**Kick-off: servo motor with pinion for a main robot axis**

Our customer runs its own welding and handling robots and repairs them itself. It needs an AC servo motor with helical pinion, holding brake and resolver, as a unit its fitters can exchange. We plan 2,000 a year.

**Duty**
- 5.5 N·m continuous at 3,000 rpm in 40 °C air, 16.5 N·m peak, 4,500 rpm top speed, both directions, any attitude. Winding to class F.
- The drive gives 3 × 400 V, 6 A continuous and 17 A peak.
- With power lost, the motor holds 7 N·m, with at most 1° of free play. The brake supply is 24 V DC, minus 10%.
- Balance to G2.5. Bearing fatigue life of 15,000 h at 5.5 N·m and 3,000 rpm.

**Fit**
- Gearbox: flat face, 68 H7 bore 14 mm deep, four M8 threads on a 115 mm circle at 45°. Beyond the bore there is a well 60 mm across, to 28 mm from the face. From there on, 30 mm across is free.
- The gear's teeth lie 32 to 47 mm in front of the face. The pinion must have 11 teeth, normal module 2, 20° pressure angle, 15° left-hand helix, profile shift +0.3 and tip diameter 28 mm.
- Behind the face: 110 mm square and 310 mm long, leads excepted. Mass at most 11 kg.
- The pinion runs in gearbox oil, which must not enter the motor. A robot cover shields the rear.
- The robot's measuring board supplies 7 V at 10 kHz and expects one sine and cosine cycle per turn. A two-wire input watches winding temperature.
- The harness takes an eight-way power plug at 5.08 mm pitch and a nine-pin D-sub.

**Repair**
- A fitter exchanges the motor without setting the feedback angle.
- The customer's workshop can replace bearings, seal, brake and resolver and keep the housings.

**Design reasoning**

**What the pinion does to the motor**

The pitch radius is 11 × 2 / cos 15° / 2 = 11.4 mm. Peak torque gives 16.5 / 0.0114 = 1,450 N along the tooth circle, or 1,550 N with the radial part, and 1,450 × tan 15° = 390 N of thrust. The thrust reverses with the torque. At rated torque these are a third: about 516 N and 130 N.

The gear's position puts the middle of the teeth 39.5 mm in front of the mounting face. A bearing behind the flange, centred about 20 mm back, would see a peak moment of 1,550 × 59.5 mm = 92 N·m. I put a 6205 inside pilot and flange instead, centred 1.5 mm behind the face. That cuts the moment to 1,550 × 41 mm = 64 N·m.

**Locating the shaft against reversing thrust**

A steel plate with four M4 screws clamps the 6205's outer ring. The ring stands 0.2 mm proud of the floor, so the plate bears on it first. A shoulder and a ring nut hold the inner ring. The rear bearing, a 6203 at 241.5 mm span, floats, so the shaft can lengthen with heat. Two nested wave washers push it forward with 140 N when cold, more than the rated thrust. At 100 °C the aluminium outgrows the shaft by 11 × 10⁻⁶ × 241.5 × 80 = 0.21 mm of the washers' 1.6 mm deflection. That leaves about 122 N, too little, so their seat must move 0.2 mm forward, for 139 N hot and 157 N cold. The life worked out below then falls to about 22,000 h. At peak the thrust wins and the shaft moves through the front bearing's clearance.

At rated load the front bearing carries 516 × 282.5 / 241.5 = 604 N radially and at worst 270 N axially. That is an equivalent load of 0.56 × 604 + 1.9 × 270 = 850 N. With a 14 kN rating, life is (14 / 0.85)³ million turns, about 25,000 h at 3,000 rpm.

**A pinion that cannot be part of the shaft**

Teeth cut on the shaft would save a joint, but their 28 mm tip would not pass through the 25 mm bearing, which goes on from the front. So the pinion is separate, hobbed and case-hardened in 16MnCr5, with a 14 mm shank pressed 17 mm into the shaft. The shank has an 8.5 mm bore, so an interference of 0.04 mm gives about 132 MPa, and 0.12 × 132 × π × 14² × 17 / 2 = 83 N·m of grip, five times the peak torque. The neck is 16 mm, below the 19 mm root circle, so the hob can run out. The shaft is 42CrMo4, turned and ground.

Seal and front bearing sit behind the pinion, and a solid one would give the workshop only its teeth to pull 16 kN by. So it is bored right through, with an M8 thread in its head, and a screw against the floor of the shaft's socket forces it off. At a friction of 0.2 that takes 0.2 × 132 × π × 14 × 17 = 20 kN, or 540 MPa in the screw; class 12.9 bears 970. The thread is masked when the teeth are case-hardened. The socket is blind, so oil in the bore gets no further.

**Torque from a 52 mm bore**

The rotor is 50.8 mm across and the stack 126 mm long. Rated torque asks for 5.5 / (2π × 0.0254² × 0.126) = 11 kPa of shear in the air gap, a moderate value for magnets without forced cooling.

Distributed windings would run smoothly, but their end turns would stand out by about a pole pitch, 26 mm. Coils wound round single teeth stand out 12 mm. The difference at both ends would use 28 mm of length on copper that makes heat and no torque. I take twelve teeth and eight poles. Such a motor cogs every 15°, so the magnets sit in two rows offset by 7.5°.

Each coil has 28 turns of 0.9 mm wire, and four in series make a phase. I estimate 1.12 N·m per ampere, so 4.9 A rated and 14.7 A peak. Back-EMF at 4,500 rpm is 1.12 / √3 × 471 = 305 V between lines, below the 400 V supply.

The sixteen neodymium magnets are bonded to steel cores under a 0.3 mm stainless band. The air gap is 0.6 mm. Spigots and bearing seats together can put the rotor about 0.06 mm off centre, a tenth of that. Brass rings at both ends take the balancing holes.

**Getting heat out and torque into the frame**

Copper loss at rated current is 3 × 4.9² × 0.92 = 66 W cold, at 7.7 A/mm². The stack is therefore shrunk into an aluminium housing. Interference is 0.09 to 0.22 mm. At 100 °C aluminium outgrows steel by 11 × 10⁻⁶ × 86 × 80 = 0.076 mm, so the loosest pair still grips by 0.014 mm. A key clocks the stack and backs the fit.

The housing is 171 mm long. As a casting it would need 3 mm of draft a side at 1°. An extrusion needs none, and its four screw holes come with the profile.

**A round body with two ridges**

A 100 mm square body would cover the heads of the M8 mounting screws. A plain round one has a 6.9 mm wall, too thin for a 5.5 mm screw hole. So the barrel has a flat ridge above and below for the screws.

Front bracket and rear housing are A356, gravity die cast: 2,000 a year justifies a steel mould, and the bosses and wire channels come with it. Seats are turned afterwards.

Four long M5 screws hold the stator housing to the front bracket. Running them through the rear housing too would save four screws, but opening the brake would then release the stator. The rear housing has its own M4 screws.

**Holding the arm without power**

A permanent-magnet brake has little play, but it releases only within a window of coil current. I choose springs, which any sufficient current overcomes. Six of 80 N clamp a friction disc between armature and plate: 480 × 0.4 × 2 × 0.023 m = 8.8 N·m. The 24 V coil takes 26 W. I estimate 590 N of pull when hot, at 21.6 V and across a gap worn to 0.3 mm.

Spacers, disc and armature set the 0.2 mm gap, so all three are finished to thickness. The disc rides on a square hub. A moulded square would need draft, so it is broached: 0.08 / 9.95 + 0.12 / 32.5 rad gives 0.7° of play in all.

**Seal, leads and feedback**

A fluororubber lip seal runs on a hardened 22 mm track at 5.2 m/s. An O-ring in the flange's face seals against the gearbox.

Eight wires leave the rear housing in one sleeve: three phases, earth, brake pair and thermistor pair. The phase and thermistor wires pass the brake in a channel under the upper ridge, and a snap-in bushing grips the sleeve. A ring board on the coil ends makes the series links and the star point. One thermistor bead sits on each phase. The resolver, a bought size 21 unit, has its own six-wire lead.

**Building and opening it**

1. Wind, impregnate and test the stator; shrink its housing on.
2. Clamp the front bearing in its bracket. Build and balance the rotor. Press it into that bearing, then fit nut, seal and pinion.
3. Guide the stator over the rotor and tighten the long screws.
4. Slide the closed brake onto its hub, then fit rear bearing and rear housing.
5. Key the resolver on, hold the rotor with direct current in two phases, turn the can to its null and lock its three cleats.

For repairs the resolver comes off first, then the plug and strain relief, then the rear housing with the brake's screws. For seal and front bearing, an M8 × 80 screw, threaded up to its head, forces the pinion off. A new one is pressed in with the shaft's rear end backed, so that the bearing takes none of the force.

**Check against the brief**

- Continuous torque at 40 °C and class F: to be tested. The current density is the weak spot: copper loss is about 100 W at 155 °C, so the heat balance, with iron loss and the brake's 26 W, must be worked out before release. The ring board's FR4 is usually rated for 130 °C; class F needs a 155 °C laminate there.
- Peak torque and top speed: to be tested; the estimated 4.9 A, 14.7 A and 305 V fit the drive.
- Holding torque: 8.8 N·m calculated against 7; friction to be tested. Release at 21.6 V: to be tested.
- Free play: met at nominal sizes, 0.7° by sum against 1°; square, hub and notches still need tolerances that keep within the rest, and its growth as the disc's square wears is to be tested.
- Balance: G2.5 allows a 2.9 kg rotor 15 g·mm at 4,500 rpm. One hole takes 10 g·mm. Pinion, friction disc and resolver rotor join after balancing, so the whole is to be tested.
- Bearing fatigue life: met by calculation. The front bearing, which carries the most, reaches about 25,000 h, or 22,000 h with the washers' seat moved, against 15,000 h. Grease life near a 100 °C housing is to be tested.
- Size: met, 100 mm square against 110, and 279 mm behind the face against 310.
- Mass: 8.8 kg estimated, to be weighed.
- Gearbox, gear, measuring board, temperature input and plugs: met. The 68 h7 pilot is 11 mm long in a 14 mm bore, the nose at most 57 mm across in the 60 mm well and ends at 24 mm of 28, and the teeth reach from 31 to 48 mm over the gear's 32 to 47. The resolver has one pole pair for 7 V, 10 kHz; the beads share two wires; the plugs have eight ways at 5.08 mm and nine pins.
- Oil tightness in any attitude: to be tested.
- Exchange without setting the angle: met, as it is set at assembly.
- Workshop repair: met for brake, resolver and rear bearing, though the resolver must be realigned, and a new brake or front bearing takes a new rear bearing, which is pulled off through its balls. Met by calculation for seal and front bearing, which sit behind the pinion: a screw through its bore forces it off with up to 20 kN. That may score the shank, so I would plan on a new pinion.

The brake gap cannot be adjusted; a worn disc is replaced.

design.py (build123d, millimetres) builds the pieces and their assembly, and ends with product, the parts list, where each made piece names the folder of its shop programs. Its other words: bodies: what moves as one, the first standing still; joins: how the copies of a body hold; joints: a tree, each at 0 in the pose drawn; after: joints that move first; stops: copies that meet at the end of a range; springs: their two ends; cables: drawn only; order: each copy with the way it comes from, and how far; show: about six seconds of the product at work; beside: lies by the product; part_of: the larger machine; in_place: wound, tied or threaded where it sits; yearly: how many are made in a year; spec: the ratings, loads, sizes and flows of such a product; drives: what moves each axis; tolerances: datums, sizes and fits that matter, by piece. Part 1 of 2:

FILE: design.py
"""AC servo motor with helical pinion, holding brake and resolver, for a main axis of an industrial robot.

Each piece is built about its own Z, which is the motor's axis and points to the rear; its Y is up.
A name that ends in _AT is a station: the distance behind the flange's mounting face.
"""

import math

from build123d import *


FRAME = 100  # flange's side, and height over the ridges
EDGE = 0.5  # usual lead-in chamfer
PRESS = 0.04  # interference of the pinion's shank, ground in a ground socket
SHRINK = 0.1  # interference of the stator in its housing
STACK_BAND, HOUSING_BAND = [0, 0.095], [-0.025, 0.01]  # the stack is drawn at its least size and the housing's bores are K7, so the fit stays tight when hot
BOND = 0.05  # play of seats that are keyed and bonded
SLIP, SPIGOT_PLAY = 0.06, 0.04  # play of small spigots, and of those between the housings, which centre the rotor
DRAFT_OUT, DRAFT_IN, CAST_STOCK, CAST_R = 1, 2, 1.5, 1.5  # die castings: draft outside and inside, stock on machined faces, fillets

# Front bracket
FLANGE_T, FLANGE_R = 11, 8
MOUNT_PCD, MOUNT_HOLE, SCALLOP_D = 115, 9, 19  # four M8 screws of a 100 frame, and room for their washers
PILOT_D, PILOT_L = 68, 11
NOSE_BASE_D, NOSE_TIP_D, NOSE_AT = 57, 45, -24
COLLAR_D = 98.5
O_RING_BORE, O_RING_CORD = 78, 2.5
O_GROOVE_D, O_GROOVE_W, O_GROOVE_DEEP = 82, 3.3, 1.9  # face groove, whose outer wall crowds the O-ring by 1% and so keeps it
FRONT_SPIGOT_D, SPIGOT_L = 83, 4
FRONT_ROOM_D = 76
SEAL_BORE, SEAL_D, SEAL_W, SEAL_AT = 22, 35, 7, -16.5  # DIN 3760; the station is its shoulder
NOSE_THROAT_D, NUT_ROOM_D, NUT_ROOM_AT = 33, 45, -14.5
FRONT_BORE, FRONT_OD, FRONT_W, FRONT_RING_D, FRONT_BEARING_AT = 25, 52, 15, 33.6, -6  # 6205
FRONT_SHOULDER_AT = FRONT_BEARING_AT + FRONT_W
CLAMP_D, CLAMP_BORE, CLAMP_T, CLAMP_PCD = 70, 46, 3, 61  # plate that clamps the bearing's outer ring against the pinion's thrust
CLAMP_DRAW, CLAMP_SCREW_L, CLAMP_THREAD_L, CLAMP_DRILL_L = 0.2, 10, 8, 10  # the ring stands proud of the floor by the draw
FRONT_FLOOR_AT, FRONT_FLOOR_D = FRONT_SHOULDER_AT - CLAMP_DRAW, CLAMP_D + 1

# Stator housing
HOUSING_AT, REAR_AT, BACK_AT = 31, 202, 255
HOUSING_L, REAR_L = REAR_AT - HOUSING_AT, BACK_AT - REAR_AT
BARREL_D, RIDGE_W, RIDGE_R, RIDGE_ROOT_R = 99.8, 62, 2.5, 1
STATOR_BORE = 86
STATOR_KEY = dict(b=3, h=3, length=36, shaft=1.2, hub=2)  # DIN 6885, in a notch of the stack; it clocks the stator and backs the shrink fit
TIE_X, TIE_Y, TIE_HOLE, TIE_SCREW_L, TIE_WASHER_T = 26, 45, 5.5, 185, 1.6
TIE_HEAD_D, TIE_HEAD_H, TIE_KEY, TIE_SOCKET = 8.5, 5, 4, 2.8
TIE_SHANK_D, TIE_ROLLED_L, TIE_THREAD_L, TIE_DRILL_L = 4.5, 20, 15, 18
REAR_SCREW_X, REAR_SCREW_Y, REAR_SCREW_L, REAR_THREAD_L, REAR_DRILL_L = 15, 44, 55, 9, 12

# Rear housing; depths are measured from its front face
REAR_RIDGE_W, REAR_RIDGE_R, LEDGE_Y = 42, 1.5, 40.5
TIE_RELIEF_D, TIE_RELIEF_DEEP = 12, 8  # milled room for the tie screws' heads and washers
REAR_ROOM_D, REAR_FLOOR = 80, 46
BOSS_D, BOSS_FACE, RIB_W = 48, 32, 10  # bearing boss and the three ribs that seat the brake
CHANNEL_W, CHANNEL_Y, CHANNEL_R = 20, 46.5, 7  # wire channels under the ridges
REAR_BORE, REAR_OD, REAR_W, REAR_RING_D, REAR_BEARING_AT = 17, 40, 12, 24.4, 237  # 6203
WAVE_OD, WAVE_ID, WAVE_T, WAVE_H, WAVE_WASHERS = 39.6, 33.2, 0.5, 1.9, 2  # nested, they press with 140 N against 130 N of rated thrust
REAR_THROAT_D, RECESS_DEEP = 33, 2
M4_CLEAR, M4_SINK_D, M4_SINK_DEEP = 4.5, 7.5, 4.5
LEAD_R = 36  # the power lead leaves the rear face on this radius
BUSH_HOLE, BUSH_FLATS, BUSH_PANEL, BUSH_CORD = 12, 10.8, 2.4, 6.8  # strain relief bushing, which snaps in from outside
BUSH_HEAD, BUSH_HEAD_T, BUSH_TAIL = 15, 6.4, 9.6
BUSH_SINK_D, BUSH_SINK_DEEP, BUSH_SPOT_D = 16, 3, 14  # counterbore for its head and spot face for its barbs
BUSH_AT = BACK_AT - BUSH_SINK_DEEP
EARTH_R, EARTH_ANGLE, EARTH_BOSS_D, EARTH_FACE, TERMINAL_T, EARTH_WASHER_T = 31, 35, 9, 37, 0.75, 0.5

# Stator: 12 slots, one coil a tooth; U runs along a tooth, V across it
SLOTS, FIRST_TOOTH = 12, 60
LAMINATIONS, LAMINATION_T, GAP_D, STACK_AT = 360, 0.35, 52, 50
LAMINATION_D, STACK_L = STATOR_BORE + SHRINK, LAMINATIONS * LAMINATION_T
TOOTH_W, SHOE_U, YOKE_U, SLOT_MOUTH, SLOT_R = 7, 28, 37.7, 2.4, 0.7
PEG_U, PEG_D, PEG_L, PEG_HOLE = 39.8, 2, 3, 2.1
LINER_T, LINER_PLAY, LINER_LIP, LINER_OVER = 0.5, 0.1, 2.7, 3  # an open section, which is sprung shut to enter its slot
LINING = LINER_PLAY + LINER_T
WEDGE_T, WEDGE_WEB, WEDGE_V, WEDGE_OVER = 0.5, 1, 4.2, 6  # its flanges lap the liner's lips and shut the mouth, its web parts the phases
CAP_WALL, CAP_DRAFT, CAP_INNER_W, CAP_INNER_H, CAP_OUTER_W, CAP_OUTER_H = 1.3, 0.5, 11, 10, 16, 13
COIL_U0, COIL_U1, COIL_GAP, COIL_OVER, WIRE_D = 29.2, 37, 1.1, LINER_OVER, 0.9  # two gaps are the lane of a 2 mm winding needle
TAIL_U, TAIL_V, TAIL_HOLE = 34.5, 6, 1.2  # coil ends, which stand through the board
BOARD_D, BOARD_T, PHASE_PAD_R, PHASE_HOLE = 80, 1.6, 35.5, 1.4
BOARD_AT = STACK_AT + STACK_L + CAP_OUTER_H
SENSOR_D, SENSOR_L, SENSOR_FLAT = 2.5, 4.5, 0.25  # a bead lies on a rear end turn of each phase
SENSOR_U, SENSOR_LEAN = 29.5, 55  # where it begins, and its angle from the end turn's crown
HALF_PITCH = math.pi / SLOTS

# Rotor: 8 poles in two rows, skewed against cogging
POLES, SKEW = 8, 7.5
CORE_AF, CORE_BORE, CORE_L = 42, 28, STACK_L / 2
MAGNET_W, MAGNET_T, MAGNET_EDGE, MAGNET_L = 16, 4, 1.4, CORE_L - 0.2
BAND_D, BAND_T = 50.8, 0.3
RING_D, RING_T, RING_SHRINK = 50.1, 4, 0.06  # balance rings, shrunk on, since brass grows away from a bond when hot
RING_BORE = CORE_BORE - BOND - RING_SHRINK
RING_AT, RING_END_AT = STACK_AT - RING_T, STACK_AT + STACK_L + RING_T
TRIM_D, TRIM_DEEP, TRIM_R, TRIM_PITCH, TRIM_HOLES = 5, 3, 20.5, 18, 3  # balancing holes of 10 g mm each, opposite the keyways
CORE_KEY = dict(b=8, h=7, length=125, shaft=4, hub=3.3)  # DIN 6885; it fills the keyways of both cores, for balance
HUB_KEY = dict(b=6, h=6, length=14, shaft=3.5, hub=2.8)  # DIN 6885
RESOLVER_KEY = dict(b=3, h=3, length=10, shaft=1.8, hub=1.4)  # DIN 6885; it clocks the resolver to the magnets
NUT_D, NUT_W, NUT_PITCH, NUT_EDGE, NUT_SLOT_W, NUT_SLOT_DEEP = 32, 7, 1.5, 0.3, 4, 2
THREAD_RELIEF_D, THREAD_RELIEF_W = 22.6, 3
SHAFT_BODY_D, SHAFT_COLLAR_D, SHAFT_COLLAR_W, SHAFT_BACK_D, SHAFT_NECK_D = 30, 34, 5, 26, 15
TAIL_THREAD_L, TAIL_DRILL_L = 11, 14

# Pinion
TEETH, MODULE, HELIX, SHIFT, PRESSURE_ANGLE, BACKLASH = 11, 2, -15, 0.3, 20, 0.1  # left hand
PINION_D, PINION_W, PINION_NECK_D, PINION_NECK_L, TOOTH_CHAMFER = 28, 17, 16, 7, 1
SHANK_D, SHANK_L, GUIDE_D, GUIDE_L = 14, 17, 12, 8  # pressed shank, which ends before the bearing seat, and centring spigot
PUSH_D, PUSH_THREAD_L, PUSH_CLEAR = 8, 20, 8.5  # M8 thread in the head and clear bore beyond: a screw against the socket's floor forces the pinion off
CENTRE_W = 0.8  # 60 degree countersinks at both mouths of that bore, the datum of teeth and shank

# Brake: 480 N of springs hold 9 N m, 1.6 times the rated torque. Hot and at 21.6 V, the magnet pulls 590 N across a gap worn to 0.3.
BRAKE_D, BRAKE_L, BRAKE_BORE, BRAKE_SPIGOT_L, BRAKE_PCD = 74, 22, 24, 2, 65
BRAKE_GROOVE_ID, BRAKE_GROOVE_OD, BRAKE_GROOVE_DEEP, BRAKE_LEAD_R, BRAKE_LEAD_HOLE = 42, 55, 16, 25.8, 3
BRAKE_THREAD_L, BRAKE_DRILL_L = 10, 13
AIR_GAP, ARMATURE_T, DISC_T, PLATE_T = 0.2, 4.8, 6, 2.8
DISC_D, DISC_CORNER_R, DISC_DRAFT, PLATE_BORE = 56, 5, 1, 38
SPACER_D, SPACER_BORE = 7, 4.2
DISC_PLAY, NOTCH_PLAY, NOTCH_CLEAR = 0.08, 0.12, 0.3  # broached square and milled notches: the braked shaft has 0.7 degrees of play
SPACER_L = AIR_GAP + ARMATURE_T + DISC_T
SPRING_D, SPRING_WIRE, SPRING_COILS, SPRING_FREE, POCKET_D, POCKET_DEEP = 6.5, 1.2, 8, 19.7, 7, 15  # 80 N each
HUB_D, HUB_AF, HUB_BORE, HUB_L, HUB_LEAD_IN, HUB_CLEAR = 36, 30, 22, 16, 1, 1
BRAKE_AT = REAR_AT + BOSS_FACE - BRAKE_L
ARMATURE_AT = BRAKE_AT - AIR_GAP - ARMATURE_T
DISC_AT = ARMATURE_AT - DISC_T
PLATE_AT = DISC_AT - PLATE_T
HUB_AT = ARMATURE_AT - HUB_CLEAR - HUB_L
HUB_COLLAR = DISC_AT - HUB_CLEAR - HUB_AT  # the brake rests on the collar until its screws draw it to its seat
MOUNT_ANGLE, SPRING_ANGLE, SPACER_ANGLE = 0, 30, 60  # first of the brake's screws, springs and spacers

# Resolver
CAN_D, CAN_L, CAN_FLANGE, CAN_GROOVE_D, CAN_GROOVE_W, CAN_LID = 52, 26, 4, 48, 3, 5
CAN_AT = BACK_AT - RECESS_DEEP
RESOLVER_D, RESOLVER_HUB_D, RESOLVER_BORE, RESOLVER_L, RESOLVER_AT = 31, 17, 12, 18, 255  # its rotor
RESOLVER_WASHER_T = 2
CAN_LEAD_HOLE, CAN_LEAD_AT = 4, 263.5
CLEAT_R, CLEAT_ANGLE, CLEAT_D, CLEAT_T, CLEAT_FOOT_D, CLEAT_HOLE = 30.5, 20, 12, 2.5, 8, M4_CLEAR
CLEAT_DRAW = 0.2  # the rim meets the can this much before the foot meets the housing
CLEAT_AT, CLEAT_FOOT = BACK_AT + CLEAT_DRAW, CAN_FLANGE - RECESS_DEEP - CLEAT_DRAW
SHAFT_END_AT = RESOLVER_AT + RESOLVER_L - 0.5

# Leads and plugs, in the product's frame
POWER_SLEEVE_D, POWER_SLEEVE_WALL, SIGNAL_SLEEVE_D, SIGNAL_SLEEVE_WALL = 7, 0.8, 5.2, 0.4  # eight wires fill the power sleeve, so the bushing grips them
POWER_SLEEVE_WAY = [(BUSH_AT - BUSH_TAIL, 0, FRAME / 2 + LEAD_R), (BACK_AT + 8, 0, FRAME / 2 + LEAD_R), (306, 7, 70), (321, 10, 61)]
SIGNAL_SLEEVE_WAY = [(274, -1, 12.5), (304, -18, 4), (326, -28, 4.5)]
POWER_BEND_R, SIGNAL_BEND_R = 25, 80
PHASE_WIRE_D, BRAKE_WIRE_D, SIGNAL_WIRE_D = 1.8, 1.2, 0.9  # 0.75, 0.25 and 0.14 mm2 in ETFE for 155 C
PLUG_W, PLUG_DEEP, PLUG_L, PRONG_L, PRONG_T, PLUG_PITCH, PLUG_CAVITY = 16, 21, 22, 10, 3, 5.08, 3
PLUG_PLACE, PLUG_TURN, PLUG_LEAN = (329, 15, 0), -28, -4
DSUB_L, DSUB_W, DSUB_HOLES, DSUB_PITCH, DSUB_ROWS = 30.8, 12.5, 25, 2.77, 2.84  # IEC 60807, shell size E
DSUB_PLACE, DSUB_AXIS, DSUB_ALONG = (350, -19, 13.5), (0.88, -0.1, 0.47), (-0.27, 0.68, 0.66)
O_RING_PLACE = (33, -108, O_RING_CORD / 2)

# Turned outlines as (diameter, z) or (diameter, z, chamfer)
FRONT_INSIDE = [
    (SEAL_D, NOSE_AT, EDGE), (SEAL_D, SEAL_AT), (NOSE_THROAT_D, SEAL_AT), (NOSE_THROAT_D, NUT_ROOM_AT),
    (NUT_ROOM_D, NUT_ROOM_AT), (NUT_ROOM_D, FRONT_BEARING_AT), (FRONT_OD, FRONT_BEARING_AT), (FRONT_OD, FRONT_FLOOR_AT, EDGE)]
HOUSING_INSIDE = [
    (FRONT_SPIGOT_D, 0, EDGE), (FRONT_SPIGOT_D, STACK_AT - HOUSING_AT), (STATOR_BORE, STACK_AT - HOUSING_AT), (STATOR_BORE, HOUSING_L, EDGE)]
WASHER_SEAT = REAR_BEARING_AT + REAR_W + WAVE_H + (WAVE_WASHERS - 1) * WAVE_T - REAR_AT
REAR_INSIDE = [
    (REAR_OD, BOSS_FACE, EDGE), (REAR_OD, WASHER_SEAT), (REAR_THROAT_D, WASHER_SEAT), (REAR_THROAT_D, REAR_L - RECESS_DEEP),
    (CAN_D + SLIP, REAR_L - RECESS_DEEP), (CAN_D + SLIP, REAR_L, EDGE)]
FRONT_SEAT_D, REAR_SEAT_D = FRONT_BORE + 0.01, REAR_BORE + 0.01  # k5
SHAFT_FRONT = [
    (SEAL_BORE, NOSE_AT, 1.2), (SEAL_BORE, NUT_ROOM_AT), (FRONT_BORE, NUT_ROOM_AT, 1), (FRONT_BORE, FRONT_BEARING_AT),
    (FRONT_SEAT_D, FRONT_BEARING_AT), (FRONT_SEAT_D, FRONT_SHOULDER_AT), (SHAFT_BODY_D, FRONT_SHOULDER_AT, EDGE), (SHAFT_BODY_D, RING_AT - SHAFT_COLLAR_W),
    (SHAFT_COLLAR_D, RING_AT - SHAFT_COLLAR_W, EDGE)]
SHAFT_REAR = [
    (SHAFT_COLLAR_D, RING_AT, EDGE), (CORE_BORE - BOND, RING_AT), (CORE_BORE - BOND, RING_END_AT + 1, EDGE), (SHAFT_BACK_D, RING_END_AT + 1),
    (SHAFT_BACK_D, HUB_AT, 0.3), (HUB_BORE - BOND, HUB_AT), (HUB_BORE - BOND, REAR_BEARING_AT, EDGE), (REAR_SEAT_D, REAR_BEARING_AT),
    (REAR_SEAT_D, REAR_BEARING_AT + REAR_W + 1, 0.4), (SHAFT_NECK_D, REAR_BEARING_AT + REAR_W + 1), (SHAFT_NECK_D, RESOLVER_AT, 0.3),
    (RESOLVER_BORE - 0.02, RESOLVER_AT), (RESOLVER_BORE - 0.02, SHAFT_END_AT, EDGE)]
SHAFT_SOCKET = [(SHANK_D, NOSE_AT, EDGE), (SHANK_D, NOSE_AT + SHANK_L + 1), (GUIDE_D, NOSE_AT + SHANK_L + 1, EDGE), (GUIDE_D, NOSE_AT + SHANK_L + GUIDE_L + 2)]
PINION_SHANK = [
    (PINION_NECK_D, -PINION_NECK_L), (PINION_NECK_D, 0), (SHANK_D + PRESS, 0), (SHANK_D + PRESS, SHANK_L, EDGE),
    (GUIDE_D - SLIP, SHANK_L), (GUIDE_D - SLIP, SHANK_L + GUIDE_L, EDGE)]
PINION_HEAD = [(PINION_D, -PINION_NECK_L - PINION_W, TOOTH_CHAMFER), (PINION_D, -PINION_NECK_L, TOOTH_CHAMFER)]
BRAKE_OUTSIDE = [(BRAKE_D, 0, 0.3), (BRAKE_D, BRAKE_L, EDGE), (REAR_OD - SLIP, BRAKE_L), (REAR_OD - SLIP, BRAKE_L + BRAKE_SPIGOT_L, EDGE)]
HUB_SECTION = [(HUB_BORE, 0, EDGE), (HUB_D, 0, EDGE), (HUB_D, HUB_L, HUB_LEAD_IN), (HUB_BORE, HUB_L, EDGE)]
CLEAT_OUTSIDE = [(CLEAT_FOOT_D, 0), (CLEAT_FOOT_D, CLEAT_FOOT), (CLEAT_D, CLEAT_FOOT), (CLEAT_D, CLEAT_FOOT + CLEAT_T, 0.3)]

UP = (Align.CENTER, Align.CENTER, Align.MIN)
DOWN = (Align.CENTER, Align.CENTER, Align.MAX)


def polar(radius, angle):
    return radius * math.cos(math.radians(angle)), radius * math.sin(math.radians(angle))


def ring_of(radius, count, first=0):
    return [polar(radius, first + k * 360 / count) for k in range(count)]


def corners(x, y):
    return [(x, y), (-x, y), (-x, -y), (x, -y)]


def rise(depth, angle):
    return depth * math.tan(math.radians(angle))


def chamfered(outline):
    """The corners of a turned outline as (radius, z), each chamfer written out as two."""
    points, out = [Vector(p[0] / 2, p[1]) for p in outline], []
    for k, p in enumerate(outline):
        near = (points[k - 1], points[(k + 1) % len(points)]) if len(p) > 2 else ()
        out += [points[k] + (q - points[k]).normalized() * p[2] for q in near] or [points[k]]
    return [(p.X, p.Y) for p in out]


def half_section(outline):
    """A closed turned outline as a sketch, to be revolved about Z."""
    with BuildSketch(Plane.XZ) as section:
        with BuildLine():
            Polyline(chamfered(outline), close=True)
        make_face()
    return section.sketch


def solid_section(outline):
    """An outside outline, closed along the axis."""
    return half_section([(0, outline[0][1]), *outline, (0, outline[-1][1])])


def bore_section(outline):
    """What a bore takes away, with the lead-in chamfers at its mouths."""
    ends = []
    for p, way in ((outline[0], -1), (outline[-1], 1)):
        ends.append([(p[0] + 4 * p[2], p[1]), (p[0] + 4 * p[2], p[1] + way), (0, p[1] + way)] if len(p) > 2 else [(0, p[1])])
    return half_section([*ends[0][::-1], *outline, *ends[1]])


def ring_section(bore, outer, length, edge):
    return half_section([(bore, 0, edge), (outer, 0, edge), (outer, length, edge), (bore, length, edge)])


def tapped_hole(d, pitch, thread, drilled):
    """A blind tapped hole, going down from z = 0."""
    core = d - pitch
    with BuildPart() as hole:
        revolve(half_section([(0, 0), (d, 0), (d, -thread), (core, -thread), (core, -drilled), (0, -drilled - rise(core / 2, 20))]), Axis.Z)
    return hole.part


def keyway(key, bore):
    """A hub's keyway, toward +X."""
    with BuildSketch() as way:
        Rectangle(bore / 2 + key["hub"], key["b"], align=(Align.MIN, Align.CENTER))
    return way.sketch


def barrel_section(d, ridge, root=0):
    """A round barrel with a flat ridge on top and underneath."""
    with BuildSketch() as section:
        Circle(d / 2)
        RectangleRounded(ridge, FRAME, RIDGE_R)
        if root:
            fillet(section.vertices().filter_by(lambda v: abs(abs(v.X) - ridge / 2) < 0.01 and abs(v.Y) < FRAME / 2 - 2 * RIDGE_R), root)
    return section.sketch


# ---------------------------------------------------------------- housings


def front_casting():
    with BuildPart() as casting:
        with BuildSketch(Plane.XY.offset(-CAST_STOCK)):
            RectangleRounded(FRAME, FRAME, FLANGE_R)
        extrude(amount=CAST_STOCK + FLANGE_T, taper=DRAFT_OUT)
        with BuildSketch(Plane.XY.offset(-CAST_STOCK)):
            add(barrel_section(COLLAR_D, RIDGE_W))
        extrude(amount=HOUSING_AT + 2 * CAST_STOCK, taper=DRAFT_OUT)
        depth = HOUSING_AT + CAST_STOCK - FLANGE_T
        with Locations(*[(x, y, FLANGE_T) for x, y in ring_of(MOUNT_PCD / 2, 4, 45)]):
            Cone(SCALLOP_D / 2 - rise(depth, DRAFT_OUT), SCALLOP_D / 2, depth, align=UP, mode=Mode.SUBTRACT)
        pilot, spigot, end = PILOT_D + 2 * CAST_STOCK, FRONT_SPIGOT_D + 2 * CAST_STOCK, HOUSING_AT + SPIGOT_L + CAST_STOCK
        tip = NOSE_TIP_D - CAST_STOCK * (NOSE_BASE_D - NOSE_TIP_D) / (-PILOT_L - NOSE_AT)
        revolve(solid_section([
            (tip, NOSE_AT - CAST_STOCK), (NOSE_BASE_D, -PILOT_L), (pilot, -PILOT_L), (pilot + 2 * rise(PILOT_L, DRAFT_IN), 0),
            (spigot + 2 * rise(end, DRAFT_IN), 0), (spigot, end)]), Axis.Z)
        floor_at = FRONT_FLOOR_AT + CAST_STOCK
        # The nose is cast solid, so that a riser on its tip feeds it
        cored = [(NUT_ROOM_D, NUT_ROOM_AT + CAST_STOCK, FRONT_BEARING_AT + CAST_STOCK), (FRONT_OD, FRONT_BEARING_AT + CAST_STOCK, floor_at),
                 (FRONT_ROOM_D + 2 * CAST_STOCK, floor_at, end)]
        room = [p for d, z0, z1 in cored for p in ((d - 2 * CAST_STOCK - 2 * rise(z1 - z0, DRAFT_IN), z0), (d - 2 * CAST_STOCK, z1))]
        revolve(solid_section(room), Axis.Z, mode=Mode.SUBTRACT)
        floor = casting.faces().filter_by(Plane.XY).filter_by_position(Axis.Z, floor_at - 0.01, floor_at + 0.01)[0]
        fillet(floor.outer_wire().edges(), CAST_R)
    return casting.part


def make_front_bracket():
    far, end = 2 * FRAME, HOUSING_AT + SPIGOT_L
    with BuildPart() as bracket:
        add(front_casting())
        # Turned: mounting face, pilot and nose, then the joint face with its spigot
        revolve(half_section([(far, 0), (PILOT_D, 0), (PILOT_D, -PILOT_L + EDGE), (PILOT_D - 4 * EDGE, -PILOT_L - EDGE), (far, -PILOT_L - EDGE)]), Axis.Z, mode=Mode.SUBTRACT)
        split(bisect_by=Plane.XY.offset(NOSE_AT), keep=Keep.TOP)
        revolve(half_section([(far, HOUSING_AT), (FRONT_SPIGOT_D - SPIGOT_PLAY, HOUSING_AT), (FRONT_SPIGOT_D - SPIGOT_PLAY, end, EDGE), (0, end), (0, far), (far, far)]), Axis.Z, mode=Mode.SUBTRACT)
        with Locations((0, 0, FRONT_FLOOR_AT)):
            Cylinder(FRONT_FLOOR_D / 2, end, align=UP, mode=Mode.SUBTRACT)
        revolve(bore_section(FRONT_INSIDE), Axis.Z, mode=Mode.SUBTRACT)
        with Locations((0, 0, FRONT_FLOOR_AT)), PolarLocations(CLAMP_PCD / 2, 4, 45):
            add(tapped_hole(4, 0.7, CLAMP_THREAD_L, CLAMP_DRILL_L), mode=Mode.SUBTRACT)
        with BuildSketch():
            Circle(O_GROOVE_D / 2)
            Circle(O_GROOVE_D / 2 - O_GROOVE_W, mode=Mode.SUBTRACT)
        extrude(amount=O_GROOVE_DEEP, mode=Mode.SUBTRACT)
        with PolarLocations(MOUNT_PCD / 2, 4, 45):
            Cylinder(MOUNT_HOLE / 2, FLANGE_T, align=UP, mode=Mode.SUBTRACT)
        with Locations(*[(x, y, HOUSING_AT) for x, y in corners(TIE_X, TIE_Y)]):
            add(tapped_hole(5, 0.8, TIE_THREAD_L, TIE_DRILL_L), mode=Mode.SUBTRACT)
    return bracket.part


def clamp_outline():
    with BuildSketch() as outline:
        Circle(CLAMP_D / 2)
        Circle(CLAMP_BORE / 2, mode=Mode.SUBTRACT)
        with PolarLocations(CLAMP_PCD / 2, 4, 45):
            Circle(M4_CLEAR / 2, mode=Mode.SUBTRACT)
    return outline.sketch


def make_bearing_plate():
    with BuildPart() as plate:
        extrude(clamp_outline(), CLAMP_T)
    return plate.part


def housing_section():
    return barrel_section(BARREL_D, RIDGE_W, RIDGE_ROOT_R)


def make_stator_housing():
    with BuildPart() as housing:
        with BuildSketch():
            add(housing_section())
            with Locations(*corners(TIE_X, TIE_Y)):
                Circle(TIE_HOLE / 2, mode=Mode.SUBTRACT)
        extrude(amount=HOUSING_L)
        revolve(bore_section(HOUSING_INSIDE), Axis.Z, mode=Mode.SUBTRACT)
        extrude(keyway(STATOR_KEY, STATOR_BORE), HOUSING_L, mode=Mode.SUBTRACT)
        with Locations(*[(x, y, HOUSING_L) for x, y in corners(REAR_SCREW_X, REAR_SCREW_Y)]):
            add(tapped_hole(4, 0.7, REAR_THREAD_L, REAR_DRILL_L), mode=Mode.SUBTRACT)
    return housing.part


def make_tie_screw():
    with BuildPart() as screw:
        revolve(solid_section([
            (5, -TIE_SCREW_L, EDGE), (5, TIE_ROLLED_L - TIE_SCREW_L), (TIE_SHANK_D, TIE_ROLLED_L - TIE_SCREW_L), (TIE_SHANK_D, 0),
            (TIE_HEAD_D, 0), (TIE_HEAD_D, TIE_HEAD_H, EDGE)]), Axis.Z)
        with BuildSketch(Plane.XY.offset(TIE_HEAD_H)):
            RegularPolygon(TIE_KEY / 2, 6, major_radius=False)
        extrude(amount=-TIE_SOCKET, mode=Mode.SUBTRACT)
    return screw.part


def rear_casting():
    mouth, seat = -SPIGOT_L - CAST_STOCK, BOSS_FACE - CAST_STOCK
    with BuildPart() as room:
        with BuildSketch(Plane.XY.offset(mouth)):
            Circle(REAR_ROOM_D / 2)
            RectangleRounded(CHANNEL_W, 2 * CHANNEL_Y, CHANNEL_R)
        extrude(amount=REAR_FLOOR - mouth, taper=DRAFT_IN)
        fillet(room.faces().sort_by(Axis.Z)[-1].edges(), CAST_R)
    with BuildPart() as casting:
        with BuildSketch(Plane.XY.offset(-CAST_STOCK)) as section:
            Circle(FRAME / 2)
            Rectangle(FRAME, 2 * LEDGE_Y, mode=Mode.INTERSECT)
            RectangleRounded(REAR_RIDGE_W, FRAME, REAR_RIDGE_R)
        extrude(amount=REAR_L + 2 * CAST_STOCK, taper=DRAFT_OUT)
        with Locations((0, 0, mouth)):
            Cone(STATOR_BORE / 2 + CAST_STOCK, STATOR_BORE / 2 + CAST_STOCK + rise(SPIGOT_L, DRAFT_IN), SPIGOT_L, align=UP)
        add(room.part, mode=Mode.SUBTRACT)
        spread = rise(REAR_FLOOR - seat, DRAFT_IN)
        with Locations((0, 0, seat)):
            Cone(BOSS_D / 2, BOSS_D / 2 + spread, REAR_FLOOR - seat, align=UP)
        floor = casting.faces().filter_by(Plane.XY).filter_by_position(Axis.Z, REAR_FLOOR - 0.01, REAR_FLOOR + 0.01)[0]
        fillet(floor.inner_wires().edges(), CAST_R)
        with BuildSketch(Plane.XY.offset(REAR_FLOOR)):
            with PolarLocations((BOSS_D + REAR_ROOM_D) / 4, 3, MOUNT_ANGLE):
                Rectangle((REAR_ROOM_D - BOSS_D) / 2 + 6, RIB_W + 2 * spread)
        extrude(amount=seat - REAR_FLOOR, taper=DRAFT_IN)
        with Locations((*polar(EARTH_R, EARTH_ANGLE), EARTH_FACE - CAST_STOCK)):
            height = REAR_FLOOR - EARTH_FACE + CAST_STOCK
            Cone(EARTH_BOSS_D / 2, EARTH_BOSS_D / 2 + rise(height, DRAFT_IN), height, align=UP)
        cored = [(REAR_OD, seat, WASHER_SEAT - CAST_STOCK), (REAR_THROAT_D, WASHER_SEAT - CAST_STOCK, REAR_L + CAST_STOCK)]
        bore = [p for d, z0, z1 in cored for p in ((d - 2 * CAST_STOCK, z0), (d - 2 * CAST_STOCK - 2 * rise(z1 - z0, DRAFT_IN), z1))]
        revolve(solid_section(bore), Axis.Z, mode=Mode.SUBTRACT)
    return casting.part


def make_rear_housing():
    far = 2 * FRAME
    with BuildPart() as housing:
        add(rear_casting())
        # Turned: joint face and spigot, the brake's seat, the rear face and all bores
        revolve(half_section([(far, 0), (STATOR_BORE - SPIGOT_PLAY, 0), (STATOR_BORE - SPIGOT_PLAY, -SPIGOT_L, EDGE), (0, -SPIGOT_L), (0, -far), (far, -far)]), Axis.Z, mode=Mode.SUBTRACT)
        split(bisect_by=Plane.XY.offset(REAR_L), keep=Keep.BOTTOM)
        with Locations((0, 0, BOSS_FACE)):
            Cylinder(BRAKE_D / 2 + 1, BOSS_FACE, align=DOWN, mode=Mode.SUBTRACT)
        revolve(bore_section(REAR_INSIDE), Axis.Z, mode=Mode.SUBTRACT)
        with Locations(*[(x, y, REAR_L) for x, y in corners(REAR_SCREW_X, REAR_SCREW_Y) + ring_of(BRAKE_PCD / 2, 3, MOUNT_ANGLE)]):
            CounterBoreHole(M4_CLEAR / 2, M4_SINK_D / 2, M4_SINK_DEEP, REAR_L)
        with Locations(*[(x, y, REAR_L) for x, y in ring_of(CLEAT_R, 3, CLEAT_ANGLE)]):
            Hole(4 / 2, REAR_L - REAR_FLOOR)
        with Locations(*corners(TIE_X, TIE_Y)):
            Cylinder(TIE_RELIEF_D / 2, TIE_RELIEF_DEEP, align=UP, mode=Mode.SUBTRACT)
        # The bushing's seat: a hole with two flats in a wall thinned from both sides
        with Locations((0, LEAD_R, REAR_L - BUSH_SINK_DEEP)):
            Cylinder(BUSH_SINK_D / 2, BUSH_SINK_DEEP, align=UP, mode=Mode.SUBTRACT)
        with Locations((0, LEAD_R, REAR_L - BUSH_SINK_DEEP - BUSH_PANEL)):
            Cylinder(BUSH_SPOT_D / 2, REAR_L - REAR_FLOOR, align=DOWN, mode=Mode.SUBTRACT)
        with BuildSketch(Plane.XY.offset(REAR_FLOOR)):
            with Locations((0, LEAD_R)):
                Circle(BUSH_HOLE / 2)
                Rectangle(BUSH_HOLE, BUSH_FLATS, mode=Mode.INTERSECT)
        extrude(amount=REAR_L - REAR_FLOOR, mode=Mode.SUBTRACT)
        with Locations((*polar(EARTH_R, EARTH_ANGLE), EARTH_FACE)):
            Cylinder(EARTH_BOSS_D / 2 + 0.5, CAST_STOCK, align=DOWN, mode=Mode.SUBTRACT)
            Cylinder(4 / 2, REAR_L - EARTH_FACE, align=UP, mode=Mode.SUBTRACT)
    return housing.part


# ---------------------------------------------------------------- stator


def beside_slot(u, v):
    """A point of the tooth next to a slot that lies on +X; v runs from the tooth's middle toward the slot."""
    return u * math.cos(HALF_PITCH) + v * math.sin(HALF_PITCH), u * math.sin(HALF_PITCH) - v * math.cos(HALF_PITCH)


def across_slot(u, y):
    """The point of that slot which lies at u along the tooth, and y from the slot's middle."""
    return (u - y * math.sin(HALF_PITCH)) / math.cos(HALF_PITCH), y


def slot_wall(inset=0):
    """A slot's corners from shoe to shoe."""
    side = [beside_slot(SHOE_U + inset, TOOTH_W / 2 + inset), beside_slot(YOKE_U - inset, TOOTH_W / 2 + inset)]
    return [*side, across_slot(YOKE_U - inset, 0), *[(x, -y) for x, y in side[::-1]]]


def slot_outline():
    """A slot with its mouth, which runs out into the bore."""
    mouth = [(GAP_D / 2 - 1, SLOT_MOUTH / 2), across_slot(SHOE_U, SLOT_MOUTH / 2)]
    return [*mouth, *slot_wall(), *[(x, -y) for x, y in mouth[::-1]]]


def make_lamination():
    with BuildSketch() as slot:
        with BuildLine():
            Polyline(slot_outline(), close=True)
        make_face()
        fillet(slot.vertices().filter_by(lambda v: abs(v.Y) > SLOT_MOUTH), SLOT_R)
    with BuildPart() as lamination:
        with BuildSketch():
            Circle(LAMINATION_D / 2)
            Circle(GAP_D / 2, mode=Mode.SUBTRACT)
            with PolarLocations(0, SLOTS, 180 / SLOTS):
                add(slot.sketch, mode=Mode.SUBTRACT)
            with PolarLocations(PEG_U, SLOTS):
                Circle(PEG_HOLE / 2, mode=Mode.SUBTRACT)
            with Locations((LAMINATION_D / 2, 0)):
                Rectangle(2 * STATOR_KEY["shaft"], STATOR_KEY["b"], mode=Mode.SUBTRACT)
        extrude(amount=LAMINATION_T)
    return lamination.part


def liner_folds(inset):
    """A face of the liner from lip to lip."""
    x, y = beside_slot(SHOE_U + inset, TOOTH_W / 2 + LINER_LIP)
    return [(x, y), *slot_wall(inset), (x, -y)]


def liner_section():
    outer, inner = liner_folds(LINER_PLAY), liner_folds(LINING)
    with BuildSketch() as section:
        with BuildLine():
            FilletPolyline(outer, radius=SLOT_R - LINER_PLAY)
            FilletPolyline(inner, radius=SLOT_R - LINING)
            Line(outer[0], inner[0])
            Line(outer[-1], inner[-1])
        make_face()
    return section.sketch


def make_slot_liner():
    with BuildPart() as liner:
        extrude(liner_section(), STACK_L + 2 * LINER_OVER, dir=(0, 0, 1))
    return liner.part


def wedge_section():
    under, over = SHOE_U + LINING, SHOE_U + LINING + WEDGE_T
    side = [beside_slot(under, WEDGE_V), beside_slot(over, WEDGE_V), across_slot(over, WEDGE_WEB / 2), across_slot(YOKE_U - LINING - LINER_PLAY, WEDGE_WEB / 2)]
    with BuildSketch() as section:
        with BuildLine():
            Polyline(across_slot(under, 0), *side, *[(x, -y) for x, y in side[::-1]], close=True)
        make_face()
    return section.sketch


def make_slot_wedge():
    with BuildPart() as wedge:
        extrude(wedge_section(), STACK_L + 2 * WEDGE_OVER, dir=(0, 0, 1))
    return wedge.part


def make_tooth_cap():
    inner, outer, crown = SHOE_U - 0.1, YOKE_U + 0.1, COIL_OVER + LINING
    with BuildPart() as cap:
        with BuildSketch(Plane.YZ.offset(inner - CAP_WALL / 2)):
            SlotCenterToCenter(2 * crown, TOOTH_W, rotation=90)
            split(bisect_by=Plane.XZ, keep=Keep.BOTTOM)
        extrude(amount=outer - inner + CAP_WALL)
        for u, width, height in ((inner - CAP_WALL / 2, CAP_INNER_W, CAP_INNER_H), (outer + CAP_WALL / 2, CAP_OUTER_W, CAP_OUTER_H)):
            with BuildSketch():
                with Locations((u, 0)):
                    Rectangle(CAP_WALL, width)
            extrude(amount=height, taper=CAP_DRAFT)
        with BuildSketch():
            with Locations((PEG_U - 0.5, 0)):
                RectangleRounded(PEG_D + 1.5, 2 * PEG_D, 0.5)
        extrude(amount=CAP_WALL)
        with Locations((PEG_U, 0, 0)):
            Cylinder(PEG_D / 2, PEG_L, align=DOWN)
        chamfer(cap.edges().sort_by(Axis.Z)[0], 0.3)
        with BuildSketch(Plane.YZ.offset(inner + 0.2)):
            SlotCenterToCenter(2 * crown, TOOTH_W - 2 * CAP_WALL, rotation=90)
        hollow = extrude(amount=outer - inner - 0.4, mode=Mode.PRIVATE)
        with BuildSketch():
            with Locations(((inner + outer) / 2, 0)):
                Rectangle(outer - inner - 0.4, TOOTH_W - 2 * CAP_WALL)
        add(extrude(amount=TOOTH_W, taper=2 * CAP_DRAFT, mode=Mode.PRIVATE) & hollow, mode=Mode.SUBTRACT)
    return cap.part


def coil_side(z):
    """The section of one side of a coil: it fills half a slot."""
    with BuildSketch(Plane.XY.offset(z)) as side:
        with BuildLine():
            Polyline((COIL_U0, TOOTH_W / 2 + LINING), (COIL_U1, TOOTH_W / 2 + LINING), *[(u, u * math.tan(HALF_PITCH) - COIL_GAP) for u in (COIL_U1, COIL_U0)], close=True)
        make_face()
    return side.sketch


def make_coil():
    front, rear = -COIL_OVER, STACK_L + COIL_OVER
    with BuildPart() as coil:
        extrude(coil_side(front), rear - front, dir=(0, 0, 1))
        mirror(about=Plane.XZ)
        revolve(coil_side(rear), Axis((0, 0, rear), (1, 0, 0)), 180)
        revolve(coil_side(front), Axis((0, 0, front), (-1, 0, 0)), 180)
        with Locations((TAIL_U, TAIL_V, rear), (TAIL_U, -TAIL_V, rear)):
            Cylinder(WIRE_D / 2, CAP_OUTER_H - COIL_OVER + BOARD_T + 1, align=UP)
    return coil.part


def coil_pads():
    """For each coil, where its start and its end stand in the board."""
    radius, off = math.hypot(TAIL_U, TAIL_V), math.degrees(math.atan2(TAIL_V, TAIL_U))
    return [[polar(radius, FIRST_TOOTH + k * 360 / SLOTS + way * off) for way in (-1, 1)] for k in range(SLOTS)]


def phase_pads():
    return ring_of(PHASE_PAD_R, SLOTS, FIRST_TOOTH)[:3]


def make_ring_board():
    with BuildPart() as board:
        with BuildSketch():
            Circle(BOARD_D / 2)
            Circle(GAP_D / 2, mode=Mode.SUBTRACT)
            with Locations(*[p for pair in coil_pads() for p in pair]):
                Circle(TAIL_HOLE / 2, mode=Mode.SUBTRACT)
            with Locations(*phase_pads()):
                Circle(PHASE_HOLE / 2, mode=Mode.SUBTRACT)
        extrude(amount=BOARD_T)
    return board.part


def make_thermistor():
    with BuildPart() as bead:
        Cylinder(SENSOR_D / 2, SENSOR_L, align=UP)
        fillet(bead.edges().sort_by(Axis.Z)[0], 0.5)
        split(bisect_by=Plane.YZ.offset(SENSOR_FLAT - SENSOR_D / 2), keep=Keep.TOP)
    return bead.part


# ---------------------------------------------------------------- rotor


SHAFT_KEYS = [(CORE_KEY, CORE_BORE, STACK_AT + CORE_L), (HUB_KEY, HUB_BORE, HUB_AT + HUB_L / 2), (RESOLVER_KEY, RESOLVER_BORE, RESOLVER_AT + RESOLVER_L / 2)]


def make_shaft():
    with BuildPart() as shaft:
        revolve(solid_section(SHAFT_FRONT + SHAFT_REAR), Axis.Z)
        with BuildSketch(Plane.XY.offset(FRONT_BEARING_AT)):
            Circle(SHAFT_BODY_D / 2)
            Circle(THREAD_RELIEF_D / 2, mode=Mode.SUBTRACT)
        extrude(amount=-THREAD_RELIEF_W, mode=Mode.SUBTRACT)
        revolve(bore_section(SHAFT_SOCKET), Axis.Z, mode=Mode.SUBTRACT)
        for key, seat, middle in SHAFT_KEYS:
            with BuildSketch(Plane.YZ.offset(seat / 2 - key["shaft"])):
                with Locations((0, middle)):
                    SlotOverall(key["length"], key["b"], rotation=90)
            extrude(amount=key["h"], mode=Mode.SUBTRACT)
        with Locations((0, 0, SHAFT_END_AT)):
            add(tapped_hole(5, 0.8, TAIL_THREAD_L, TAIL_DRILL_L), mode=Mode.SUBTRACT)
    return shaft.part


def pinion_section():
    """Involute teeth in the transverse plane."""
    helix, normal = math.radians(HELIX), math.radians(PRESSURE_ANGLE)
    pitch = TEETH * MODULE / math.cos(helix) / 2
    pressure = math.atan(math.tan(normal) / math.cos(helix))
    base, root, tip = pitch * math.cos(pressure), pitch - (1.25 - SHIFT) * MODULE, PINION_D / 2 + 0.2
    involute = lambda a: math.tan(a) - a
    half = (math.pi / 2 + 2 * SHIFT * math.tan(normal)) / TEETH - BACKLASH / 2 / pitch + involute(pressure)
    flank = [(r, math.degrees(half - involute(math.acos(base / r)))) for r in (base + (tip - base) * (k / 5) ** 1.5 for k in range(6))]
    flank = [(root, 180 / TEETH - 0.5), (root + 0.15 * MODULE, flank[0][1] + 1.6), *flank]
    with BuildSketch() as section:
        with BuildLine():
            for k in range(TEETH):
                turn = k * 360 / TEETH
                left, right = ([polar(r, turn + way * a) for r, a in flank] for way in (-1, 1))
                Spline(left)
                Line(left[-1], right[-1])
                Spline(right)
                Line(right[0], polar(root, turn + 360 / TEETH - flank[0][1]))
        make_face()
    return section.sketch


def make_pinion():
    twist = math.degrees(PINION_W * math.sin(math.radians(HELIX)) / (TEETH * MODULE / 2))
    with BuildPart() as pinion:
        with Locations((0, 0, PINION_HEAD[0][1])):
            add(Solid.extrude_linear_with_rotation(pinion_section().face(), (0, 0, 0), (0, 0, PINION_W), twist))
        revolve(solid_section(PINION_HEAD), Axis.Z, mode=Mode.INTERSECT)
        revolve(solid_section(PINION_SHANK), Axis.Z)
        mouth, end, deep = PINION_HEAD[0][1], SHANK_L + GUIDE_L, rise(CENTRE_W, 60)
        revolve(half_section([
            (0, mouth), (PUSH_D + 2 * CENTRE_W, mouth), (PUSH_D, mouth + deep), (PUSH_D, mouth + PUSH_THREAD_L), (PUSH_CLEAR, mouth + PUSH_THREAD_L),
            (PUSH_CLEAR, end - deep), (PUSH_CLEAR + 2 * CENTRE_W, end), (0, end)]), Axis.Z, mode=Mode.SUBTRACT)
    return pinion.part


def make_rotor_core():
    with BuildPart() as core:
        with BuildSketch():
            # The flats stand half the skew off the keyway: a core turned end for end gives the whole skew.
            RegularPolygon(CORE_AF / 2, POLES, major_radius=False, rotation=180 / POLES + SKEW / 2)
        extrude(amount=CORE_L)
        revolve(bore_section([(CORE_BORE, 0, EDGE), (CORE_BORE, CORE_L, EDGE)]), Axis.Z, mode=Mode.SUBTRACT)
        extrude(keyway(CORE_KEY, CORE_BORE), CORE_L, mode=Mode.SUBTRACT)
    return core.part


def make_magnet():
    with BuildPart() as magnet:
        with BuildSketch():
            with BuildLine():
                Polyline((MAGNET_EDGE, MAGNET_W / 2), (0, MAGNET_W / 2), (0, -MAGNET_W / 2), (MAGNET_EDGE, -MAGNET_W / 2))
                ThreePointArc((MAGNET_EDGE, -MAGNET_W / 2), (MAGNET_T, 0), (MAGNET_EDGE, MAGNET_W / 2))
            make_face()
        extrude(amount=MAGNET_L / 2, both=True)
    return magnet.part


TRIM_SPOTS = [polar(TRIM_R, 180 + (k - (TRIM_HOLES - 1) / 2) * TRIM_PITCH) for k in range(TRIM_HOLES)]


def make_balance_ring():
    with BuildPart() as ring:
        revolve(ring_section(RING_BORE, RING_D, RING_T, EDGE), Axis.Z)
        with Locations(*[(x, y, RING_T) for x, y in TRIM_SPOTS]):
            Cylinder(TRIM_D / 2, TRIM_DEEP, align=DOWN, mode=Mode.SUBTRACT)
    return ring.part


def make_magnet_band():
    with BuildPart() as band:
        with BuildSketch():
            Circle(BAND_D / 2)
            Circle(BAND_D / 2 - BAND_T, mode=Mode.SUBTRACT)
        extrude(amount=RING_END_AT - RING_AT)
    return band.part


def make_bearing_nut():
    with BuildPart() as nut:
        revolve(ring_section(FRONT_BORE, NUT_D, NUT_W, NUT_EDGE), Axis.Z)
        with PolarLocations(0, 2, 0, 180):
            Box(NUT_D + 1, NUT_SLOT_W, NUT_SLOT_DEEP, align=UP, mode=Mode.SUBTRACT)
    return nut.part


# ---------------------------------------------------------------- brake


def make_brake_body():
    with BuildPart() as body:
        revolve(solid_section(BRAKE_OUTSIDE), Axis.Z)
        Cylinder(BRAKE_BORE / 2, BRAKE_L + BRAKE_SPIGOT_L, align=UP, mode=Mode.SUBTRACT)
        with BuildSketch():
            Circle(BRAKE_GROOVE_OD / 2)
            Circle(BRAKE_GROOVE_ID / 2, mode=Mode.SUBTRACT)
        extrude(amount=BRAKE_GROOVE_DEEP, mode=Mode.SUBTRACT)
        with PolarLocations(BRAKE_PCD / 2, 6, SPRING_ANGLE):
            Cylinder(POCKET_D / 2, POCKET_DEEP, align=UP, mode=Mode.SUBTRACT)
        with Locations((0, BRAKE_LEAD_R, BRAKE_L)):
            Cylinder(BRAKE_LEAD_HOLE / 2, BRAKE_L - BRAKE_GROOVE_DEEP, align=DOWN, mode=Mode.SUBTRACT)
        hole = tapped_hole(4, 0.7, BRAKE_THREAD_L, BRAKE_DRILL_L)
        with PolarLocations(BRAKE_PCD / 2, 3, SPACER_ANGLE):
            add(hole, rotation=(180, 0, 0), mode=Mode.SUBTRACT)
        with Locations((0, 0, BRAKE_L)), PolarLocations(BRAKE_PCD / 2, 3, MOUNT_ANGLE):
            add(hole, mode=Mode.SUBTRACT)
    return body.part


def make_brake_coil():
    with BuildPart() as coil:
        revolve(ring_section(BRAKE_GROOVE_ID + 0.2, BRAKE_GROOVE_OD - 0.2, BRAKE_GROOVE_DEEP - 0.5, EDGE), Axis.Z)
    return coil.part


def armature_outline(stock=0):
    with BuildSketch() as outline:
        Circle(BRAKE_D / 2)
        with PolarLocations(BRAKE_PCD / 2 - NOTCH_CLEAR + SPACER_D / 2, 3, SPACER_ANGLE):
            SlotCenterToCenter(SPACER_D, SPACER_D + NOTCH_PLAY - 2 * stock, mode=Mode.SUBTRACT)
        fillet(outline.vertices().filter_by(lambda v: math.hypot(v.X, v.Y) > BRAKE_D / 2 - 0.01 and abs(v.Y) > 1), 1)
        Circle(BRAKE_BORE / 2, mode=Mode.SUBTRACT)
    return outline.sketch


def make_armature():
    with BuildPart() as armature:
        extrude(armature_outline(), ARMATURE_T)
    return armature.part


def plate_outline():
    with BuildSketch() as outline:
        Circle(BRAKE_D / 2)
        Circle(PLATE_BORE / 2, mode=Mode.SUBTRACT)
        with PolarLocations(BRAKE_PCD / 2, 3, SPACER_ANGLE):
            Circle(M4_CLEAR / 2, mode=Mode.SUBTRACT)
    return outline.sketch


def make_brake_plate():
    with BuildPart() as plate:
        extrude(plate_outline(), PLATE_T)
    return plate.part


def make_friction_disc(stock=0):
    """With stock, the moulded blank, whose square has draft."""
    thickness, square = DISC_T + 2 * stock, HUB_AF + DISC_PLAY
    with BuildPart() as disc:
        with Locations((0, 0, -stock)):
            Cone(DISC_D / 2, DISC_D / 2 - rise(thickness, DISC_DRAFT), thickness, align=UP)
        with BuildSketch(Plane.XY.offset(-stock)):
            RectangleRounded(square - 2 * stock, square - 2 * stock, DISC_CORNER_R - stock)
        extrude(amount=thickness, taper=-DISC_DRAFT if stock else 0, mode=Mode.SUBTRACT)
        chamfer(disc.faces().sort_by(Axis.Z)[-1].inner_wires()[0].edges(), EDGE + 2 * stock - rise(thickness, DISC_DRAFT) * bool(stock))
    return disc.part


def make_brake_hub():
    with BuildPart() as hub:
        revolve(half_section(HUB_SECTION), Axis.Z)
        with BuildSketch(Plane.XZ):
            with BuildLine():
                Polyline((HUB_AF / 2, HUB_COLLAR), (HUB_AF / 2, HUB_L - HUB_LEAD_IN), (HUB_AF / 2 - HUB_LEAD_IN, HUB_L), (HUB_D, HUB_L), (HUB_D, HUB_COLLAR), close=True)
            make_face()
        flat = extrude(amount=HUB_D / 2, both=True, mode=Mode.PRIVATE)
        with PolarLocations(0, 4, 45):
            add(flat, mode=Mode.SUBTRACT)
        extrude(keyway(HUB_KEY, HUB_BORE), HUB_L, mode=Mode.SUBTRACT)
    return hub.part


def make_brake_spacer():
    with BuildPart() as spacer:
        Cylinder(SPACER_D / 2, SPACER_L, align=UP)
        Hole(SPACER_BORE / 2)
    return spacer.part


def make_brake_spring():
    with BuildPart() as spring:
        Cylinder(SPRING_D / 2, POCKET_DEEP + AIR_GAP, align=UP)
        Hole(SPRING_D / 2 - SPRING_WIRE)
    return spring.part


def make_resolver_cleat():
    with BuildPart() as cleat:
        revolve(solid_section(CLEAT_OUTSIDE), Axis.Z)
        Hole(CLEAT_HOLE / 2)
    return cleat.part

# ---------------------------------------------------------------- bought parts


def make_resolver_stator():
    groove, lid, bore = CAN_FLANGE + CAN_GROOVE_W, CAN_L - CAN_LID, RESOLVER_D + 0.6
    with BuildPart() as can:
        revolve(half_section([
            (bore, 0), (CAN_D, 0, EDGE), (CAN_D, CAN_FLANGE), (CAN_GROOVE_D, CAN_FLANGE), (CAN_GROOVE_D, groove), (CAN_D, groove),
            (CAN_D, lid - 0.4), (CAN_D - 1, lid), (CAN_D, lid + 0.4), (CAN_D, CAN_L, 1), (17, CAN_L), (17, CAN_L - 1), (CAN_D - 4, CAN_L - 1),
            (CAN_D - 4, lid), (bore, lid)]), Axis.Z)
        with Locations((0, -CAN_D / 2, CAN_LEAD_AT - CAN_AT)):
            Cylinder(CAN_LEAD_HOLE / 2, 8, rotation=(90, 0, 0), mode=Mode.SUBTRACT)
    return can.part


def make_resolver_rotor():
    with BuildPart() as rotor:
        revolve(half_section([
            (RESOLVER_BORE, 0, EDGE), (RESOLVER_HUB_D, 0), (RESOLVER_HUB_D, 1), (RESOLVER_D, 1, 1), (RESOLVER_D, RESOLVER_L - 1, 1),
            (RESOLVER_HUB_D, RESOLVER_L - 1), (RESOLVER_HUB_D, RESOLVER_L), (RESOLVER_BORE, RESOLVER_L)]), Axis.Z)
        extrude(keyway(RESOLVER_KEY, RESOLVER_BORE), RESOLVER_L, mode=Mode.SUBTRACT)
    return rotor.part


def make_inner_ring(bore, ring, width):
    with BuildPart() as inner:
        revolve(half_section([(bore, 0, EDGE), (ring, 0), (ring, width), (bore, width, EDGE)]), Axis.Z)
        with Locations((0, 0, width / 2)):
            Torus(ring / 2 + 0.16 * width, width / 4 + 0.02, mode=Mode.SUBTRACT)  # raceway
    return inner.part


def make_outer_ring(ring, outer, width):
    shield = outer - 0.3 * (outer - ring)
    with BuildPart() as race:
        revolve(half_section([
            (ring + 0.2, 0.3), (shield, 0.3), (shield, 0), (outer, 0, EDGE), (outer, width, EDGE), (shield, width),
            (shield, width - 0.3), (ring + 0.2, width - 0.3)]), Axis.Z)
        with Locations((0, 0, width / 2)):
            Torus(ring / 2 + 0.16 * width, width / 4)  # the row of balls
    return race.part


def make_shaft_seal():
    r, h, w = SEAL_BORE / 2, (SEAL_D - SEAL_BORE) / 2, SEAL_W
    case = [(0.93, 0), (1, 0.1), (1, 0.9), (0.93, 1), (0.76, 1), (0.72, 0.95), (0.72, 0.28)]
    lips = [(0.3, 0.28), (0.25, 0.42), (0.3, 0.56), (0.3, 0.76), (0.36, 0.8), (0.36, 0.88), (0.3, 0.95), (0.23, 0.95), (0, 0.72), (0.205, 0.28),
            (0.21, 0.18), (0, 0.1), (0, 0.04), (0.22, 0)]
    with BuildPart() as seal:
        with BuildSketch(Plane.XZ):
            with BuildLine():
                Polyline(*[(r + a * h, b * w) for a, b in case], *[(r + a * w, b * w) for a, b in lips], close=True)
            make_face()
            with Locations((r + 0.34 * w, 0.66 * w)):
                Circle(0.07 * w)  # garter spring
        revolve(axis=Axis.Z)
    return seal.part


def make_wave_washer():
    wave = (WAVE_H - WAVE_T) / 2
    rims = [Edge.make_spline([(*polar(d / 2, a), wave + wave * math.cos(math.radians(3 * a))) for a in range(0, 360, 10)], periodic=True) for d in (WAVE_ID, WAVE_OD)]
    with BuildPart() as washer:
        extrude(Face.make_surface_from_curves(*rims), amount=WAVE_T, dir=(0, 0, 1))
    return washer.part


def make_key(b, h, length, **_):
    with BuildPart() as key:
        with BuildSketch():
            SlotOverall(length, b)
        extrude(amount=h)
        chamfer(key.faces().sort_by(Axis.Z)[0].edges() + key.faces().sort_by(Axis.Z)[-1].edges(), 0.3)
    return key.part


def make_strain_relief():
    with BuildPart() as bushing:
        Cylinder(BUSH_HOLE / 2 - 0.1, BUSH_PANEL + 0.1, align=DOWN)
        with Locations((0, 0, -BUSH_TAIL)):
            Cone(BUSH_HOLE / 2 - 0.9, BUSH_HOLE / 2 + 0.5, BUSH_TAIL - BUSH_PANEL - 0.1, align=UP)  # snaps behind the wall
        Box(2 * BUSH_HOLE, BUSH_FLATS - 0.2, 2 * BUSH_TAIL, mode=Mode.INTERSECT)
        with BuildSketch():
            Circle(BUSH_HEAD / 2)
            Rectangle(BUSH_HEAD, BUSH_FLATS + 2.4, mode=Mode.INTERSECT)
        extrude(amount=BUSH_HEAD_T)
        fillet(bushing.faces().sort_by(Axis.Z)[-1].edges(), 0.8)
        Hole(BUSH_CORD / 2)
        Box(2 * BUSH_HOLE, 0.3, BUSH_TAIL, align=DOWN, mode=Mode.SUBTRACT)  # split between the halves
        Box(BUSH_HEAD, 0.3, BUSH_HEAD_T, align=(Align.MAX, Align.CENTER, Align.MIN), mode=Mode.SUBTRACT)  # the head's other side is the hinge
    return bushing.part


def make_earth_terminal():
    barrel = 3.3
    with BuildPart() as terminal:
        with BuildSketch():
            Circle(4)
            Rectangle(6.8, 0.85 * barrel, align=(Align.MIN, Align.CENTER))
            Circle(4.3 / 2, mode=Mode.SUBTRACT)
        extrude(amount=TERMINAL_T)
        with BuildSketch(Plane.YZ.offset(6.2)):
            with Locations((0, barrel / 2)):
                Circle(barrel / 2)
                Circle(barrel / 2 - TERMINAL_T, mode=Mode.SUBTRACT)
        extrude(amount=4.8)
    return terminal.part


def make_screw(d, length, head_d, head_h, key=0, dome=0):
    """A screw with a hexagon socket of that key or, without one, a cross recess."""
    with BuildPart() as screw:
        Cylinder(head_d / 2, head_h, align=UP)
        if dome:
            fillet(screw.edges().sort_by(Axis.Z)[-1], dome)
        else:
            chamfer(screw.edges().sort_by(Axis.Z)[-1], 0.1 * d)
        Cylinder(d / 2, length, align=DOWN)
        chamfer(screw.edges().sort_by(Axis.Z)[0], 0.12 * d)
        with BuildSketch(Plane.XY.offset(head_h)):
            if key:
                RegularPolygon(key / 2, 6, major_radius=False)
            else:
                Rectangle(d, 0.2 * d)
                Rectangle(0.2 * d, d)
        extrude(amount=-0.55 * head_h, mode=Mode.SUBTRACT)
    return screw.part


def make_washer(bore, outer, thickness, slit=0):
    with BuildPart() as washer:
        Cylinder(outer / 2, thickness, align=UP)
        Hole(bore / 2)
        if slit:
            Box(outer, slit, thickness, align=(Align.MIN, Align.CENTER, Align.MIN), mode=Mode.SUBTRACT)
    return washer.part


def make_o_ring():
    with BuildPart() as ring:
        Torus((O_RING_BORE + O_RING_CORD) / 2, O_RING_CORD / 2)
    return ring.part


POWER_WAY = Wire(FilletPolyline(POWER_SLEEVE_WAY, radius=POWER_BEND_R).edges())
SIGNAL_WAY = Wire(FilletPolyline(SIGNAL_SLEEVE_WAY, radius=SIGNAL_BEND_R).edges())


def make_sleeve(way, d, wall):
    with BuildPart() as sleeve:
        with BuildSketch(Plane(way @ 0, z_dir=way % 0)):
            Circle(d / 2)
            Circle(d / 2 - wall, mode=Mode.SUBTRACT)
        sweep(path=way)
    return sleeve.part


PLUG_PINS = [((k % 2 - 0.5) * 1.5 * PLUG_PITCH, (k // 2 - 1.5) * PLUG_PITCH) for k in range(8)]
DSUB_PINS = [((k - 2) * DSUB_PITCH, DSUB_ROWS / 2) for k in range(5)] + [((k - 1.5) * DSUB_PITCH, -DSUB_ROWS / 2) for k in range(4)]
